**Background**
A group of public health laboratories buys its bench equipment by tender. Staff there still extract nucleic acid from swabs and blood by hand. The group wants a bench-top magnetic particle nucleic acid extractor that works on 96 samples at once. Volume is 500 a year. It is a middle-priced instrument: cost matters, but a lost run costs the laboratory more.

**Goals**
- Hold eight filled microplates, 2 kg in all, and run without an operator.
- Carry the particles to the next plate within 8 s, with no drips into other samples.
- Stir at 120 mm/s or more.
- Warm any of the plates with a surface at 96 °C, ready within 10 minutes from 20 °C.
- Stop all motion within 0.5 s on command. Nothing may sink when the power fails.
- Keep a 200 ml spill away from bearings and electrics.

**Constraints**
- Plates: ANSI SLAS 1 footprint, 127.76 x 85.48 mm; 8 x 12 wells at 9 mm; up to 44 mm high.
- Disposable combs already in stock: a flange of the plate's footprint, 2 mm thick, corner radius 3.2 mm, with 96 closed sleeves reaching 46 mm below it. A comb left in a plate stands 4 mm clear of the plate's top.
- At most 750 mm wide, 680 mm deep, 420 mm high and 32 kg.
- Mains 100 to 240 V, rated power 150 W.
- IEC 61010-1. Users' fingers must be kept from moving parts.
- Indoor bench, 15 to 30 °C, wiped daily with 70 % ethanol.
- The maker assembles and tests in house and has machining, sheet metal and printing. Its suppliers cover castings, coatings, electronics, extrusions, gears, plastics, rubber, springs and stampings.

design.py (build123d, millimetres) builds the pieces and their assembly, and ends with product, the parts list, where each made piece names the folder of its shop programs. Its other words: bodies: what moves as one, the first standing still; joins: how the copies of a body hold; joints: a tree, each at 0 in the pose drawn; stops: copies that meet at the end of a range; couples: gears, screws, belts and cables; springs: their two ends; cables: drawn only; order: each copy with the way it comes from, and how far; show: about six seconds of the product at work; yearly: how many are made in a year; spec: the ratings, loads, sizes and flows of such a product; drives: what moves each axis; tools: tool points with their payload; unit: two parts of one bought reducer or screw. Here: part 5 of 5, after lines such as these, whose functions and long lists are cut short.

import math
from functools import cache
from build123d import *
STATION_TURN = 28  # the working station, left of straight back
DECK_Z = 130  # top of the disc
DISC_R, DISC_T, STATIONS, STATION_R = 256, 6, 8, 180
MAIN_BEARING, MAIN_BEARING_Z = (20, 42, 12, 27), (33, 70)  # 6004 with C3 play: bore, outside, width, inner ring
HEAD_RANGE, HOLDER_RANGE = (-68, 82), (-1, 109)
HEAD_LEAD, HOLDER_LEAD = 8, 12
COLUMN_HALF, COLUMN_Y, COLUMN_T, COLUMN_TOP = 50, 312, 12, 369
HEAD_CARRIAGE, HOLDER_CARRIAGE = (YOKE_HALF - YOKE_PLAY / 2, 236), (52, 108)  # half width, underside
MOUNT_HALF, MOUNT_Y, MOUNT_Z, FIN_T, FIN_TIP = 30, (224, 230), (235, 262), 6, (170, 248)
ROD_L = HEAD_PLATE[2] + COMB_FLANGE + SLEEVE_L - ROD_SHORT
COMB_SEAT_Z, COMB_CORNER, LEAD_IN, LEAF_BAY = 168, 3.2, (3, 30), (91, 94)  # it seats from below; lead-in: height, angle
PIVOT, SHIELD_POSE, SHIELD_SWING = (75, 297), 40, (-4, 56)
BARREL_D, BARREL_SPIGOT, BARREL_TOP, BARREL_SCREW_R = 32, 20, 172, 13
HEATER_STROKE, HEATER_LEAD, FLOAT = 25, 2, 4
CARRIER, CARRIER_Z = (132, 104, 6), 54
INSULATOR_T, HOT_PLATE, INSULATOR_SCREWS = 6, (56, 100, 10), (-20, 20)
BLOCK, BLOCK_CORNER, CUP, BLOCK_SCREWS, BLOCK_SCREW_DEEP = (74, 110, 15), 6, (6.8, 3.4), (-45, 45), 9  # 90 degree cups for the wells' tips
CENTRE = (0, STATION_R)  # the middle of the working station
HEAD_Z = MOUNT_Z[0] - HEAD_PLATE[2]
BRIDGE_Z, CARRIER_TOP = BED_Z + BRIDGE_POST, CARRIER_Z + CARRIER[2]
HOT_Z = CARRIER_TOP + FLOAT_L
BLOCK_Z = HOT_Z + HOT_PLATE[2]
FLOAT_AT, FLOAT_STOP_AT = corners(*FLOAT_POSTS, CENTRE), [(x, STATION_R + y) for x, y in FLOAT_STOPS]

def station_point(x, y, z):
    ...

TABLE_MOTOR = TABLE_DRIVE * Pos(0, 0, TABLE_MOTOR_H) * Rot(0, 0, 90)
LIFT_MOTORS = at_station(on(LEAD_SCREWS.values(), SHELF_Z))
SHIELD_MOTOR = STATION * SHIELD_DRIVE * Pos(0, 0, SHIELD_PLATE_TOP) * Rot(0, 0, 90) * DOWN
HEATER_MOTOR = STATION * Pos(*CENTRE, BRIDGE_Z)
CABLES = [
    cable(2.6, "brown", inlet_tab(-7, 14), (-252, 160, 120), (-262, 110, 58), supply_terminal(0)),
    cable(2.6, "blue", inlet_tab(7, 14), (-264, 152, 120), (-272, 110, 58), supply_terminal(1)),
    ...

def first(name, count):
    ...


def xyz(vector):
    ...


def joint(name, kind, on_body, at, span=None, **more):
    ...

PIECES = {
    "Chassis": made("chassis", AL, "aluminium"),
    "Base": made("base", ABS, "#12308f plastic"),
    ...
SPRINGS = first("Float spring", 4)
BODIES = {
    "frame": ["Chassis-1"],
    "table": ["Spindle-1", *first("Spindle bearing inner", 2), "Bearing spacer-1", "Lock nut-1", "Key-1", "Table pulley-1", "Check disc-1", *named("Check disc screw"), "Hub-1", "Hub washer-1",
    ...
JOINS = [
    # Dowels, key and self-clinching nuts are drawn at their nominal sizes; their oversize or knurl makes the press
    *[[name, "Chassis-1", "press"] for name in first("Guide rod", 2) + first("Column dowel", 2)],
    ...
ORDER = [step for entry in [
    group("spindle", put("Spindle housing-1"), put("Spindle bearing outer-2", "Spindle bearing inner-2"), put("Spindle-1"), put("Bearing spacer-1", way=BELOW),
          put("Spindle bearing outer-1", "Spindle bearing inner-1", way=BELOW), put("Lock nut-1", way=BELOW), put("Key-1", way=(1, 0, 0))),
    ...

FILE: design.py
HEAD_UP, HOLDER_UP, (SWUNG_IN, PARKED) = HEAD_RANGE[1], HOLDER_RANGE[1], (end - SHIELD_POSE for end in SHIELD_SWING)
SEATED, DIPPED = COMB_SEAT_Z - HEAD_Z, 10  # the head's lead over the holder with the rods in their sleeves; the holder with the sleeves in the wells
product = {
    "name": "96-rod magnetic particle nucleic acid extractor",
    "yearly": 500,
    "pieces": PIECES,
    "bodies": BODIES,
    "joins": JOINS,
    "joints": [
        joint("table", "hinge", "frame", (0, 0, MAIN_BEARING_Z[1])),
        joint("table rotor", "hinge", "frame", TABLE_MOTOR.position),
        joint("head", "slide", "frame", station_point(0, COLUMN_Y, HEAD_CARRIAGE[1]), HEAD_RANGE, after={"shield": PARKED, "holder": HOLDER_RANGE[0], "table": STATION_TURN}),
        joint("head rotor", "hinge", "frame", LIFT_MOTORS[0].position),
        joint("holder", "slide", "frame", station_point(0, COLUMN_Y, HOLDER_CARRIAGE[1]), HOLDER_RANGE, after={"shield": PARKED, "head": HEAD_UP}),
        joint("holder rotor", "hinge", "frame", LIFT_MOTORS[1].position),
        joint("shield", "hinge", "frame", station_point(*PIVOT, BARREL_TOP), (SWUNG_IN, PARKED), after={"head": HEAD_UP, "holder": HOLDER_UP}),
        joint("shield rotor", "hinge", "frame", SHIELD_MOTOR.position),
        joint("heater", "slide", "frame", station_point(*CENTRE, CARRIER_Z), (0, HEATER_STROKE), after={"table": STATION_TURN}),
        joint("heater rotor", "hinge", "frame", HEATER_MOTOR.position),
        joint("block", "slide", "heater", station_point(*CENTRE, HOT_Z), (-FLOAT, 0)),
    ],

    "stops": [
        {"joint": "head", "at": HEAD_UP, "between": ["Head carriage-1", "End buffer-2"]},
        {"joint": "head", "at": HEAD_RANGE[0], "between": ["Head carriage-1", "Middle buffer-1"]},
        {"joint": "holder", "at": HOLDER_UP, "between": ["Top buffer-1", "Holder stop-1"]},
        {"joint": "holder", "at": HOLDER_RANGE[0], "between": ["Holder carriage-1", "End buffer-1"]},
        {"joint": "shield", "at": SWUNG_IN, "between": ["Shield arm-1", "Shield barrel-1"]},
        {"joint": "shield", "at": PARKED, "between": ["Shield arm-1", "Shield barrel-1"]},
        {"joint": "heater", "at": 0, "between": ["Guide bush-1", "Guide rod-1"]},
        {"joint": "heater", "at": HEATER_STROKE, "between": ["Guide bush-1", "Circlip-1"]},
        {"joint": "block", "at": 0, "between": ["Insulator-1", "Shoulder screw-1"]},
        {"joint": "block", "at": -FLOAT, "between": ["Insulator-1", "Float stop-1"]},
    ],
    "couples": [
        {"follows": "table rotor", "drive": "table", "between": ["Table pinion-1", "Table pulley-1"], "belt": "Table belt-1"},
        {"follows": "shield rotor", "drive": "shield", "between": ["Shield pinion-1", "Shield pulley-1"], "belt": "Shield belt-1"},
        *[{"follows": name + " rotor", "drive": name, "ratio": -360 / lead, "between": pair, "unit": True} for name, lead, pair in (
            ("head", HEAD_LEAD, ["Head spindle-1", "Head nut-1"]), ("holder", HOLDER_LEAD, ["Holder spindle-1", "Holder nut-1"]),
            ("heater", HEATER_LEAD, ["Heater spindle-1", "Heater nut-1"]))],
    ],
    "springs": [{"copy": name, "from": ["heater", xyz(station_point(*at, CARRIER_TOP))], "to": ["block", xyz(station_point(*at, HOT_Z - INSULATOR_T))]}
                for name, at in zip(SPRINGS, FLOAT_AT)],
    # Peak is at most the holding torque at the driver's set r.m.s. current, through the ratio, and rated is half of it. The heater's screw is taken at 30 %,
    # the lifts' at a friction of 0.15, with their nuts' drag. Without power, even at a friction of 0.1 and with no help from the motor's detent,
    # that drag outweighs a lift by 12 mN m and stops it from full speed within 5 mm.
    # The loaded table (0.14 kg m2) is ramped in 0.2 s, three periods of its 15 Hz mode: that takes 0.55 N m and lags 0.1 mm at a nest. The check disc proves each station.
    "drives": [
        {"joint": "table", "by": ["Table motor-1", "Table motor shaft-1"], "rated": 1.55, "peak": 3.1, "speed": 45},
        {"joint": "head", "by": ["Head motor-1", "Head spindle-1"], "rated": 52, "peak": 105, "speed": 100},
        {"joint": "holder", "by": ["Holder motor-1", "Holder spindle-1"], "rated": 52, "peak": 105, "speed": 150},
        {"joint": "shield", "by": ["Shield motor-1", "Shield motor shaft-1"], "rated": 0.25, "peak": 0.5, "speed": 90},
        {"joint": "heater", "by": ["Heater motor-1", "Heater spindle-1"], "rated": 60, "peak": 120, "speed": 20},
    ],
    "tools": [
        {"on": "Disc-1", "at": [STATION_R, 0, DECK_Z], "payload_kg": 2},
        {"on": "Holder frame-1", "at": xyz(station_point(*CENTRE, COMB_SEAT_Z)), "payload_kg": 0.1},
        {"on": "Head plate-1", "at": xyz(station_point(*CENTRE, MOUNT_Z[0] - ROD_L)), "payload_kg": 0.05},
        {"on": "Heating block-1", "at": xyz(station_point(*CENTRE, BLOCK_Z + BLOCK[2])), "payload_kg": 0.25},
    ],
    # Mains, 100-240 V, about 145 W at most: inlet with fuse and two-pole switch, to the supply; earth goes to its own stud on the chassis, and from a second nut to the supply.
    #   Rear panel and brackets are screwed bare to the bare chassis, and the wall's paint is masked where it sits on them.
    # 24 V, 6.5 A: from the supply to the main board's VH socket, red from +V to pin 1 and black from -V to pin 2; a suppressor diode lies across them.
    #   It feeds five TMC2226 drivers (2 A r.m.s.), each with an XH socket (3 A) and a four-core lead:
    #   set to table 1.5 A, head 1.5 A, holder 1.5 A, shield 1 A, heater lift 1 A r.m.s. a phase, halved at rest (1.7 A from the rail in all).
    #   No axis has a brake or an encoder. The rail also feeds the block: two 12 V 50 W cartridges in series (4.2 A), behind a 5 A fuse, a relay and the
    #   one-shot 120 C cut-out, and regulated by a MOSFET, with which the controller holds them to 85 W while the motors run. Its lead ends in a Mini-Fit Jr. plug (9 A), which can't be swapped with the supply's.
    # 5 V, 0.3 A: from a converter on the main board. It feeds the controller, the six optical sensors (three-core leads), the thermistor, the RS-232 port,
    #   the beeper and, by the ribbon, the key board and its display. The STOP key's own line in that ribbon sets a latch; so do a driver's fault and,
    #   if the block runs hot, the controller. The latch drops the block's relay at once and has the controller brake all axes, which takes 0.2 s at most;
    #   after 0.3 s it cuts the five drivers, whatever the controller does. They stay off until START is pressed.
    "cables": CABLES,
    "order": ORDER,
    "show": [
        {"move": {"head": HEAD_UP, "shield": PARKED}, "seconds": 0.85},
        {"move": {"holder": HOLDER_UP, "table": STATION_TURN}, "seconds": 0.75},
        {"move": {"heater": HEATER_STROKE, "holder": DIPPED + 10}, "seconds": 1.25},
        {"move": {"holder": DIPPED + 30}, "seconds": 0.2},
        {"move": {"holder": DIPPED + 10}, "seconds": 0.2},
        {"move": {"head": DIPPED + SEATED, "holder": DIPPED, "heater": 0}, "seconds": 1.35},
        {"move": {"head": HOLDER_UP + SEATED, "holder": HOLDER_UP}, "seconds": 1},
        {"move": {"shield": -SHIELD_POSE}, "seconds": 0.65},
        {"move": {"table": STATION_TURN + 360 / STATIONS}, "seconds": 1},
    ],
    "spec": {
        "size": [680, 600, 380], "volts": 230, "watts": 150,
        "grams": 28000,
        "hot": {name: 96 for name in first("Cartridge heater", 2)},  # the block's setting; the cartridges' sheaths run some 20 hotter
    },
}
